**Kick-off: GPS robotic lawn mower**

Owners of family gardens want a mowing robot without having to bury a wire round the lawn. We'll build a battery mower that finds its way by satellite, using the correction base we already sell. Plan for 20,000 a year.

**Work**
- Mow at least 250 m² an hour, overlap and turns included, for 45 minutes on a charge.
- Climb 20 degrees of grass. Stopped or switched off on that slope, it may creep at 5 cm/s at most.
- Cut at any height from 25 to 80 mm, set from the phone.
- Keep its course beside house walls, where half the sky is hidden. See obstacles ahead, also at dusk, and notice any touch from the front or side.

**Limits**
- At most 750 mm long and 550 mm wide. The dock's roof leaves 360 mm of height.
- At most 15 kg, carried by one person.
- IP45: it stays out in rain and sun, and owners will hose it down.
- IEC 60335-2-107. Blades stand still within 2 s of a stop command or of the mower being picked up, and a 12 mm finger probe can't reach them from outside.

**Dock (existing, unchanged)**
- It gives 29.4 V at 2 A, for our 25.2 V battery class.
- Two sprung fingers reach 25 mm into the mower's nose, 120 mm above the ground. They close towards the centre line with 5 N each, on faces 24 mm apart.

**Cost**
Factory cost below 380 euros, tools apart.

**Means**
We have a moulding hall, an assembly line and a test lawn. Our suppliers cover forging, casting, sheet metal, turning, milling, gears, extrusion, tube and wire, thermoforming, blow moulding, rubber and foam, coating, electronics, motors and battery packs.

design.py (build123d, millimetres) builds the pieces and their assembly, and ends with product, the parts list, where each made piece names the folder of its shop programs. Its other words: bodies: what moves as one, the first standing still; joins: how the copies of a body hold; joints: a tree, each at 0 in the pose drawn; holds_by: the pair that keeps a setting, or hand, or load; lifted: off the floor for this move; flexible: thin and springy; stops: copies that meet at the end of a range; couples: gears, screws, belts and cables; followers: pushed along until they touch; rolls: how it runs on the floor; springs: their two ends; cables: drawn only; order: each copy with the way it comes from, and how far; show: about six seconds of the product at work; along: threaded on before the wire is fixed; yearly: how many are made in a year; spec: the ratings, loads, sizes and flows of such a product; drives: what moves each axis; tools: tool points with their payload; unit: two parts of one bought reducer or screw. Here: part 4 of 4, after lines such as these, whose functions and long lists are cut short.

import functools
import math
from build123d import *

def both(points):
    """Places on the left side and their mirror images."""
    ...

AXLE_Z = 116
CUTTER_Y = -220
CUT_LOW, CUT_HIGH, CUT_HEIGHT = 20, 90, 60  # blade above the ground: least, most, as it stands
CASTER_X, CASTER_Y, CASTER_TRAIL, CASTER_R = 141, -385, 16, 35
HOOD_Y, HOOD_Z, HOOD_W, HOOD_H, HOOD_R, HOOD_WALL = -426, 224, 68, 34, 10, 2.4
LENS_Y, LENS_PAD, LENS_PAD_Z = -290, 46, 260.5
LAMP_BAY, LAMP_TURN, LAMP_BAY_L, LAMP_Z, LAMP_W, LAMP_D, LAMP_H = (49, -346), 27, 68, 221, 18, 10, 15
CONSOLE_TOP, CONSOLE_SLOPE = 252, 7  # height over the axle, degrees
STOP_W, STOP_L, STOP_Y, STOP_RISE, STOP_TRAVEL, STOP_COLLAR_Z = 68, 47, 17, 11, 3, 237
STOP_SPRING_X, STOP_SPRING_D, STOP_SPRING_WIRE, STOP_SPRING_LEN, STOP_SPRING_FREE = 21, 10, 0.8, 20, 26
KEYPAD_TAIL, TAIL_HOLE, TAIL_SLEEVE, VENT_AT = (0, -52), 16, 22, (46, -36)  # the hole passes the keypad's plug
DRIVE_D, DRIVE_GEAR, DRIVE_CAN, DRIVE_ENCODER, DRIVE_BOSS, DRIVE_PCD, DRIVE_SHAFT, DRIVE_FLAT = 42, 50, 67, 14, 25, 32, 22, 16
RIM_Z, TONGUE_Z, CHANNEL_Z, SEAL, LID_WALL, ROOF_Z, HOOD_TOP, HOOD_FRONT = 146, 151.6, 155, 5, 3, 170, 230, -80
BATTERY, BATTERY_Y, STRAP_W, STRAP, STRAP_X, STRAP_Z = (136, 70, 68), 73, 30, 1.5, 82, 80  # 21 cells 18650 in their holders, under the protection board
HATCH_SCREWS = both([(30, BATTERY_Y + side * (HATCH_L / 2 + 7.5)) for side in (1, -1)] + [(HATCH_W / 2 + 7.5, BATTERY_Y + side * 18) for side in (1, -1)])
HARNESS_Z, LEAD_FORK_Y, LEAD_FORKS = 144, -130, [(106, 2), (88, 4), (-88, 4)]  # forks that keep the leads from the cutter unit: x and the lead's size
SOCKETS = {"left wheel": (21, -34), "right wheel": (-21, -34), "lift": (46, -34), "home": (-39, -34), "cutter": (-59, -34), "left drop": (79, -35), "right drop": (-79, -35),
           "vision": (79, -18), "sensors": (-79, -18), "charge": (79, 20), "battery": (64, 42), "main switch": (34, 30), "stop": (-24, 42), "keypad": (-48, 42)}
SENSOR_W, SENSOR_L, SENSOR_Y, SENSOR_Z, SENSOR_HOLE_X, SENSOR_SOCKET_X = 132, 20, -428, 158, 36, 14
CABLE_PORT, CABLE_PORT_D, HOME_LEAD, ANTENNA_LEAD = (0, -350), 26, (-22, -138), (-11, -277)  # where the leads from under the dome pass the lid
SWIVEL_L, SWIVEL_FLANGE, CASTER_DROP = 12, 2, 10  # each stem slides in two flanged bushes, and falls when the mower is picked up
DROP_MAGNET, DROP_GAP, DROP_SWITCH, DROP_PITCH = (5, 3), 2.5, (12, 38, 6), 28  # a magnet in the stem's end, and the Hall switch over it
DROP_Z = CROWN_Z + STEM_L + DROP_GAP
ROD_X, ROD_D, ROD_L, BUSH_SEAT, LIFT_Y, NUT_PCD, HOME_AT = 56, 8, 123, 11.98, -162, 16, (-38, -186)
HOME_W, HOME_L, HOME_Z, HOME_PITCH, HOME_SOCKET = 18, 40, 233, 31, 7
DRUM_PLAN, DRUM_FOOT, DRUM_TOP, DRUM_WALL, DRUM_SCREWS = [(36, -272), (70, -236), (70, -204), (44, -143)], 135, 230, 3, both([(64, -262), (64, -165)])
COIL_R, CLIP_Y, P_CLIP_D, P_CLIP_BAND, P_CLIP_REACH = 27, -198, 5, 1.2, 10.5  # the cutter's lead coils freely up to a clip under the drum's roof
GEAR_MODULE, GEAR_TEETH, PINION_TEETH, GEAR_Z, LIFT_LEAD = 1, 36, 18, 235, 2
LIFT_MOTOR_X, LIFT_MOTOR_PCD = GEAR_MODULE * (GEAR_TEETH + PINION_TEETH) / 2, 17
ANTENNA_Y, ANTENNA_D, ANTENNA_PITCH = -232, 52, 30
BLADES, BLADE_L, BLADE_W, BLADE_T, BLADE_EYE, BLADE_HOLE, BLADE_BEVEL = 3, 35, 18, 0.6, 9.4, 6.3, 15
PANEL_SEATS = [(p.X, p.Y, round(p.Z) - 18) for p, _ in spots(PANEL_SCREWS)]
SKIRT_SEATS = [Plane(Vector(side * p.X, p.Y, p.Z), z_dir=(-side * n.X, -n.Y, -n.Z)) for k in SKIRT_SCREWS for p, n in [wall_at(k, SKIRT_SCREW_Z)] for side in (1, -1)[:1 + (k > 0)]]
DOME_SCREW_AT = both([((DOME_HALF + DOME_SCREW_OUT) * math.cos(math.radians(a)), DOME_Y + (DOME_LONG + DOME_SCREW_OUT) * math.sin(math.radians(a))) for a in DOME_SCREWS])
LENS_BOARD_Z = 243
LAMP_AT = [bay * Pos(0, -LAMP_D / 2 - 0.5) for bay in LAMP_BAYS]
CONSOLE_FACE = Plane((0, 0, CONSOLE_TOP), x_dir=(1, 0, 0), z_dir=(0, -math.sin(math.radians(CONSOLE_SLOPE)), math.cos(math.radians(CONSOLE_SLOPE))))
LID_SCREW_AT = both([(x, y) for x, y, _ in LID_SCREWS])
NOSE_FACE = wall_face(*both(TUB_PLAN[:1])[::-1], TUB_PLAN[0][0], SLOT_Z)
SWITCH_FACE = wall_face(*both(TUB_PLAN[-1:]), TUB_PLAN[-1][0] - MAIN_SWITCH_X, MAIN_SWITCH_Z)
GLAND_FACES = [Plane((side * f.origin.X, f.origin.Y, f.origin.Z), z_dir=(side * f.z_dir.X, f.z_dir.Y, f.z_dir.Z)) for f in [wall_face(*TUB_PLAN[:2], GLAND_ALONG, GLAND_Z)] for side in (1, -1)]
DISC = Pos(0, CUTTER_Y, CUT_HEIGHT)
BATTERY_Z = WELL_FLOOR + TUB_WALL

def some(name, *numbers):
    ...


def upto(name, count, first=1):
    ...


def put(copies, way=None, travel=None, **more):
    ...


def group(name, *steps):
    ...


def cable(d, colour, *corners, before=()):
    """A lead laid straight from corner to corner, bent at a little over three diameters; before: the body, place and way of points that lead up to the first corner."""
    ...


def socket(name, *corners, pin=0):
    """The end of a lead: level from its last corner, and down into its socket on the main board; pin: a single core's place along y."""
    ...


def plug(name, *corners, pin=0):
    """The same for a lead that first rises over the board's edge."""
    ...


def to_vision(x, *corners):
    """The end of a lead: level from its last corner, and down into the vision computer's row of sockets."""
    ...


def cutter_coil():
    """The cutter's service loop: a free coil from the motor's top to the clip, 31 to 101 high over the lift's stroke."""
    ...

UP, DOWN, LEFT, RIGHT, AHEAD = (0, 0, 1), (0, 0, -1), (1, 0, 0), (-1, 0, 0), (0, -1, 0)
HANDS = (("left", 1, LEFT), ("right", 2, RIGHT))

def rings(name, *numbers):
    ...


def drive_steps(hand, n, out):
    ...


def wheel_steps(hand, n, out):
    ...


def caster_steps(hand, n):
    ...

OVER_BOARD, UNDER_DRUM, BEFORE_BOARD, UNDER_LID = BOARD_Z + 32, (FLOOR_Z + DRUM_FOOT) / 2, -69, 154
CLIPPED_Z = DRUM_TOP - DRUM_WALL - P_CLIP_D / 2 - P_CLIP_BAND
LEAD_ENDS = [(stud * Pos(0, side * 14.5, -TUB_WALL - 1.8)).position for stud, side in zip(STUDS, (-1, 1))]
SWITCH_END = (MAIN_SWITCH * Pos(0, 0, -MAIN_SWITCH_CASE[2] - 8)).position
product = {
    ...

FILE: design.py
    "stops": [
        *[stop for hand, n, _ in HANDS for stop in (
            {"joint": f"{hand} swivel.slide", "at": 0, "between": [f"Caster fork-{n}", f"Swivel bush-{2 * n - 1}"]},
            {"joint": f"{hand} swivel.slide", "at": -CASTER_DROP, "between": [f"Stem clip-{n}", f"Swivel bush-{2 * n}"]})],
        {"joint": "lift", "at": CUT_LOW - CUT_HEIGHT, "between": ["Motor cup-1", "Tub-1"]}, {"joint": "lift", "at": CUT_HIGH - CUT_HEIGHT, "between": ["Motor cup-1", "Guide drum-1"]},
        {"joint": "stop", "at": 0, "between": ["Stop button-1", "Console-1"]}, {"joint": "stop", "at": STOP_TRAVEL, "between": ["Stop button-1", "Lid-1"]},
    ],
    "couples": [
        {"follows": "lead screw", "drive": "lift", "ratio": -360 / LIFT_LEAD, "between": ["Lead screw-1", "Lead nut-1"], "unit": True},
        {"follows": "lift pinion", "drive": "lead screw", "ratio": -GEAR_TEETH / PINION_TEETH, "between": ["Lift pinion-1", "Lift gear-1"]},
    ],
    "followers": [{"joint": "switch", "between": ["Stop switch plunger-1", "Stop button-1"], "toward": -1}],
    # Peaks are what the drivers' current limits allow. 24 degrees of grass ask 3.7 N m of each wheel; weight, wiper and bushes ask 80 N of the lift.
    "drives": [
        *[{"joint": f"{hand} wheel", "by": [f"Wheel gearbox-{n}", f"Wheel motor shaft-{n}"], "rated": 5, "peak": 5.2, "speed": 300} for hand, n, _ in HANDS],
        {"joint": "cutter", "by": ["Cutter motor-1", "Cutter motor shaft-1"], "rated": 0.26, "peak": 0.4, "speed": 21600},
        {"joint": "lift", "by": ["Lift gearbox-1", "Lift motor shaft-1"], "rated": 120, "peak": 180, "speed": 5},
    ],
    "tools": [{"on": "Blade disc-1", "at": DISC.position, "payload_kg": 0}],
    "springs": [{"copy": f"Stop spring-{n}", "from": ["frame", [x, y, HOOD_TOP]], "to": ["stop button", [x, y, HOOD_TOP + STOP_SPRING_LEN]]} for n, (x, y) in enumerate(both([(STOP_SPRING_X, STOP_Y)]), 1)],
    "rolls": {"along": AHEAD, "wheels": [["left wheel", "Tyre-1"], ["right wheel", "Tyre-2"], ["left roller", *upto("Caster wheel half", 2)], ["right roller", *upto("Caster wheel half", 2, 3)]]},
    # Rails. Battery 25.2 V (29.4 V full, 6 Ah), 15 A fuse, main switch. Drive rail, 12.1 A peak: through relay K1 (16 A DC), precharged before K1 closes and read back by the controller.
    #   5 V 3 A from the TPS5430, switched for the vision computer, antenna and lamps. 3.3 V 0.8 A from the AMS1117, for the controller, stop latch, encoders, sensors and keypad.
    #   Charging, 29.4 V 2 A: nose contacts, 3 A fuse, shunt, a switch that the controller shuts only between 0 and 45 C of the pack's thermistor, diode, battery.
    # Stop: the stop switch's second contact, or both drop switches, clear a latch that only a new arming pulse sets. The first contact lies in the coil circuit of both relays.
    #   Its lead carries the battery's voltage, 0.9 A peak, and ends in the only four-way PH plug (2 A); the keypad's, beside it, is an XH.
    #   The cutter brakes at once (0.7 s at 0.4 N m) while a capacitor holds K1, and so the driver's supply, for 1.7 to 3.2 s more.
    #   Relay K2 parts the wheel motors from their bridges and shorts them, also when all is switched off: the mower stands on 13 degrees and creeps at 3 cm/s on 24.
    # Wheel motors: one DRV8245 each, limited to 2.9 A (0.6 W hot); motor and encoder share a six-core lead. Lift motor: a DRV8871, 0.27 A; six-core lead with its encoder.
    # Cutter motor: its own driver on the drive rail, 6 A peak; five-core lead with speed command, brake release and speed signal.
    # Home board, sensor board (bumps), drop switches and battery thermistor: inputs of the ESP32-S3, each by its own lead of three to five cores. Keypad: I2C.
    # Cameras, antenna and lamps: ports of the vision computer, which talks to the controller over its supply lead.
    # Leads from the lid have loops of 150 or more, and are plugged in with the lid held over the tub; the battery's reaches out of the open hatch. Each is drawn as one round cable
    "cables": [
        cable(5, "black", *socket("battery", (-50, BATTERY_Y + 24, BATTERY_Z + BATTERY[2]), (-50, BATTERY_Y + 24, 170), (10, BATTERY_Y - 12, 170), (40, BATTERY_Y + 28, 176), (64, BATTERY_Y + 14, OVER_BOARD))),
        cable(6, "red", *socket("main switch", SWITCH_END, (SWITCH_END.X, 66, SWITCH_END.Z + 0.6), (SWITCH_END.X, 66, 196))),
        *[cable(4, "grey", *plug(f"{hand} wheel", (out[0] * 21, 2 - DRIVE_D / 2, AXLE_Z), (out[0] * 21, BEFORE_BOARD, AXLE_Z))) for hand, _, out in HANDS],
        cable(P_CLIP_D, "black", *plug("cutter", (-COIL_R, CUTTER_Y, CLIPPED_Z), (-COIL_R, LIFT_Y, CLIPPED_Z), (-COIL_R, LIFT_Y, UNDER_DRUM), (-COIL_R, -130, UNDER_DRUM), (-59, -102, UNDER_DRUM), (-59, BEFORE_BOARD - 7, UNDER_DRUM),
                                       (-59, BEFORE_BOARD, 160)), before=cutter_coil()),
        cable(3.5, "grey", *plug("lift", (LIFT_MOTOR_X, LIFT_Y, DRUM_TOP - DRUM_WALL - 58), (LIFT_MOTOR_X, LIFT_Y, UNDER_DRUM), (LIFT_MOTOR_X, -128, UNDER_DRUM), (46, -100, UNDER_DRUM), (46, BEFORE_BOARD, UNDER_DRUM))),
        cable(4, "blue", *plug("home", (HOME_AT[0], HOME_AT[1] + HOME_SOCKET, HOME_Z + 1.6), (HOME_AT[0], HOME_AT[1] + HOME_SOCKET, 250), (*HOME_LEAD, 247), (*HOME_LEAD, HARNESS_Z + 6), (-39, BEFORE_BOARD, HARNESS_Z + 6))),
        *[cable(2, colour, *plug("charge", end, (end.X, end.Y, z), (68, -425, z), (100, -270, z), (106, -190, z), (106, -110, z), (115, -70, z), (115, SOCKETS["charge"][1] + pin, z), pin=pin))
          for end, colour, z, pin in zip(LEAD_ENDS, ("red", "black"), (HARNESS_Z + 1, HARNESS_Z - 2), (-2, 2))],
        *[cable(4, "black", *plug(f"{hand} drop", (x * (CASTER_X - DROP_SWITCH[0] / 2), CASTER_Y, DROP_Z + 3), (x * 121, CASTER_Y, DROP_Z + 3), (*tuple(outside)[:2], DROP_Z - 8), outside, inside,
                                  (x * 55, -370, 132), (x * 88, -300, HARNESS_Z - 2), (x * 88, -110, HARNESS_Z - 2), (x * 108, -35, HARNESS_Z + 4)))
          for (hand, _, (x, *_)), face in zip(HANDS, GLAND_FACES) for outside, inside in [(face.origin + face.z_dir * 36, face.origin - face.z_dir * 26)]],
        cable(4, "grey", *plug("sensors", (SENSOR_SOCKET_X, SENSOR_Y, SENSOR_Z - 1.6), (SENSOR_SOCKET_X, SENSOR_Y, 134), (44, -400, 134), (40, -310, 135), (-30, -300, 140), (-30, -345, 142), (-62, -345, 144),
                               (-88, -290, HARNESS_Z + 3), (-88, -90, HARNESS_Z + 3), (-95, -60, 154), (-108, -18, 154))),
        cable(4, "black", *plug("vision", *to_vision(24, (52, -350, HARNESS_Z + 3))[::-1], (88, -290, HARNESS_Z + 3), (88, -90, HARNESS_Z + 3), (95, -60, 154), (108, -18, 154))),
        cable(4, "red", *socket("stop", (0, STOP_Y, HOOD_TOP - 22), (0, STOP_Y, 192), (0, 100, 192), (-70, 100, 192), (-70, 70, 192), (-24, 70, 192))),
        cable(4, "grey", *socket("keypad", (*KEYPAD_TAIL, CONSOLE_TOP + KEYPAD_TAIL[1] * math.tan(math.radians(CONSOLE_SLOPE))), (*KEYPAD_TAIL, 204), (-100, KEYPAD_TAIL[1], 204), (-100, 42, 204))),
        cable(1.5, "white", *to_vision(-12, (0, HOOD_Y + 22, HOOD_Z), (0, CABLE_PORT[1] - 5, HOOD_Z), (0, CABLE_PORT[1] - 5, UNDER_LID), (-75, -325, UNDER_LID), (-45, -412, UNDER_LID))),
        cable(1.5, "white", *to_vision(-4, (0, LENS_Y - 8, LENS_BOARD_Z - 1.6), (0, LENS_Y - 8, 225), (0, CABLE_PORT[1] + 5, 200), (0, CABLE_PORT[1] + 5, UNDER_LID), (0, -290, UNDER_LID), (70, -290, UNDER_LID),
                                       (70, -320, UNDER_LID))),
        cable(2.5, "black", *to_vision(-24, (ANTENNA_LEAD[0], ANTENNA_Y - 23, DRUM_TOP + 5), (*ANTENNA_LEAD, DRUM_TOP + 5), (*ANTENNA_LEAD, 133))),
        *[cable(1.5, "red", *to_vision(socket_x, (x, y, LAMP_Z - 4), (x, y, 206), (x / 9, CABLE_PORT[1], 196), (x / 9, CABLE_PORT[1], UNDER_LID + 5), (x * 1.4, -300, UNDER_LID + 5), (x * 1.4, -378, UNDER_LID + 5)))
          for (x, y, _), socket_x in zip((lamp.position for lamp in LAMP_AT), (12, 4))],
    ],
    "order": [
        put("Tub-1"), put(["Main switch-1", "Main switch lever-1"], -SWITCH_FACE.z_dir, 35), put("Panel nut-3", SWITCH_FACE.z_dir, 30),
        group("sink", put("Heat sink-1"), put(["Thermal pad-1", "Sink gasket-1"], UP, 10)), put("@sink", DOWN, 40), put(upto("Sink screw", 4), DOWN, 40),
        put("Vision computer-1", UP, 70), put(upto("Board screw", 4, 7), UP, 70),
        *[step for hand, n, out in HANDS for step in caster_steps(hand, n) + drive_steps(hand, n, out)],
        put("Cup wiper-1", UP, 50), put(upto("Wiper washer", 4), UP, 40), put(upto("Wiper screw", 4), UP, 40), put(upto("Guide rod", 2), UP, 50),
        # The lower lift bearing is pressed on by its inner ring, with the lead screw's upper end on the anvil.
        group("cutter", put("Motor cup-1"), put(some("Guide bush", 1, 3), DOWN, 110), put(some("Guide bush", 2, 4), UP, 30), put("Home magnet-1", UP, 20), put(["Lead nut-1", "Lead screw-1"], UP, 70), put(upto("Nut screw", 2), DOWN, 100),
              put(rings("Lift bearing", 1), DOWN, 20), put("Cutter gasket-1", UP, 120), put(["Cutter motor-1", "Cutter motor shaft-1"], UP, 130), put(upto("Cutter screw", 4), DOWN, 30)),
        put("@cutter", UP, 180),
        group("drum", put("Guide drum-1"), put(rings("Lift bearing", 2), DOWN, 110), put(["Lift gearbox-1", "Lift motor-1", "Lift motor shaft-1"], DOWN, 120), put(upto("Lift motor screw", 4), UP, 20),
              put("Lift pinion-1", UP, 20), put(["Satellite antenna-1", "Home board-1"], UP, 20), put(upto("Antenna screw", 2), DOWN, 110), put(upto("Home screw", 2), UP, 20),
              put("Lead clip-1", DOWN, 110), put("Clip screw-1", DOWN, 110)),
        put("@drum", UP, 120), put(upto("Drum screw", 4), UP, 120), put("Lift gear-1", UP, 20), put("Gear clip-1", RIGHT, 10),
        group("strap", put("Battery strap-1"), put("Battery pad-1", DOWN, 60)), put("@strap", UP, 90), put(upto("Strap screw", 2), UP, 100), put("Main board-1", UP, 30), put(upto("Board screw", 6), UP, 30),
        put(upto("Stud gasket", 2), NOSE_FACE.z_dir, 30), put("Charge port-1", NOSE_FACE.z_dir, 30), put(upto("Charge contact", 2), NOSE_FACE.z_dir, 40), put(upto("Contact stud", 2), NOSE_FACE.z_dir, 50),
        put(upto("Ring terminal", 2), -NOSE_FACE.z_dir, 20), put(upto("Contact washer", 2), -NOSE_FACE.z_dir, 20), put(upto("Contact nut", 2), -NOSE_FACE.z_dir, 20),
        group("housing", put("Sensor housing-1"), put("Panoramic camera-1", DOWN, 100), put(upto("Camera screw", 4), DOWN, 90), put(upto("Headlamp", 2), UP, 45),
              put(upto("Mirror arm", 2), UP, 20), put("Mirror cap-1", AHEAD, 40, path=[[0, 0, -6], [0, -50, 0]]), put("Mirror-1", AHEAD, 50)),
        # The whole head is built on the lid, and its leads are dropped through the lid's holes while these are in reach.
        group("dome", put("Dome-1"), put("Front camera-1", AHEAD, 40), put("Camera window-1", AHEAD, 20), put("Window seal-1", in_place="poured")),
        group("console", put("Console-1"), put("Keypad-1", CONSOLE_FACE.z_dir, 30), put("Keypad gasket-1", DOWN, 20)),
        group("lid", put("Lid-1"), put("Lid seal-1", DOWN, 20), put("Sensor board-1", DOWN, 20), put(some("Board screw", 11, 12), DOWN, 20),
              put(["Stop switch-1", "Stop switch plunger-1"], UP, 40), put("Vent plug-1", UP, 20), put(upto("Panel nut", 2), DOWN, 90),
              put("Dome gasket-1", UP, 90), put("@housing", UP, 100), put("Dome gasket-2", UP, 150), put("@dome", UP, 160), put(upto("Dome screw", len(DOME_SCREW_AT)), UP, 150),
              put(upto("Stop spring", 2), UP, 20), put("Stop button-1", UP, 40), put("@console", UP, 100), put(upto("Console screw", 4), UP, 50)),
        put("@lid", UP, 120), put(upto("Lid screw", len(LID_SCREW_AT)), UP, 100),
        put(upto("Side guard", 2), DOWN, 100), put(upto("Guard screw", 4), DOWN, 100),
        put("Disc hub-1", DOWN, 40), put("Set screw-1", LEFT, 20), put("Shaft screw-1", DOWN, 20), put("Blade shield-1", DOWN, 50), put(upto("Shield screw", 4), DOWN, 40),
        group("disc", put("Blade disc-1"), put(upto("Blade insert", BLADES), DOWN, 20), put(upto("Blade", BLADES), DOWN, 20), put(upto("Blade screw", BLADES), DOWN, 20)),
        put("@disc", DOWN, 30), put(upto("Disc screw", BLADES), DOWN, 30),
        *[step for hand, n, out in HANDS for step in wheel_steps(hand, n, out)],
        group("shell", put("Shell-1"), put(upto("Shell buffer", 4), DOWN, 160), put(upto("Buffer washer", 4), UP, 130), put(upto("Buffer nut", 4), UP, 130),
              group("panel", put("Top panel-1"), put(upto("Bump magnet", 2), DOWN, 20)), put("@panel", UP, 60), put(upto("Panel screw", len(PANEL_SEATS)), DOWN, 260),
              put("Skirt-1", AHEAD, 200), *[put(f"Skirt screw-{n}", seat.z_dir, 30) for n, seat in enumerate(SKIRT_SEATS, 1)]),
        put("@shell", UP, 300, path=[[0, 0, 4], [0, -7, 0], [0, 0, 300]]), put(upto("Buffer washer", 4, 5), DOWN, 150), put(upto("Buffer screw", 4), DOWN, 150),
        put("Battery-1", DOWN, 130), group("hatch", put("Battery hatch-1"), put("Hatch gasket-1", UP, 20)), put("@hatch", DOWN, 70), put(upto("Hatch screw", len(HATCH_SCREWS)), DOWN, 70),
    ],
    "show": [
        {"move": {"roll": -200}, "seconds": 1},
        {"move": {"lift": CUT_HIGH - CUT_HEIGHT, "roll": -140, "left swivel.turn": 180, "right swivel.turn": 180}, "seconds": 0.8},
        {"move": {"lift": CUT_LOW - CUT_HEIGHT + 10, "cutter": -720}, "seconds": 1.2},
        {"move": {"roll": 500, "cutter": -5400}, "seconds": 2.5, "steady": True},
        {"move": {"stop": STOP_TRAVEL}, "seconds": 0.4},
        {"move": {"stop": 0, "lift": 0}, "seconds": 0.6},
    ],
    "spec": {"size": [470, 660, 320], "grams": 13000, "volts": 25.2, "ip": 45},
}
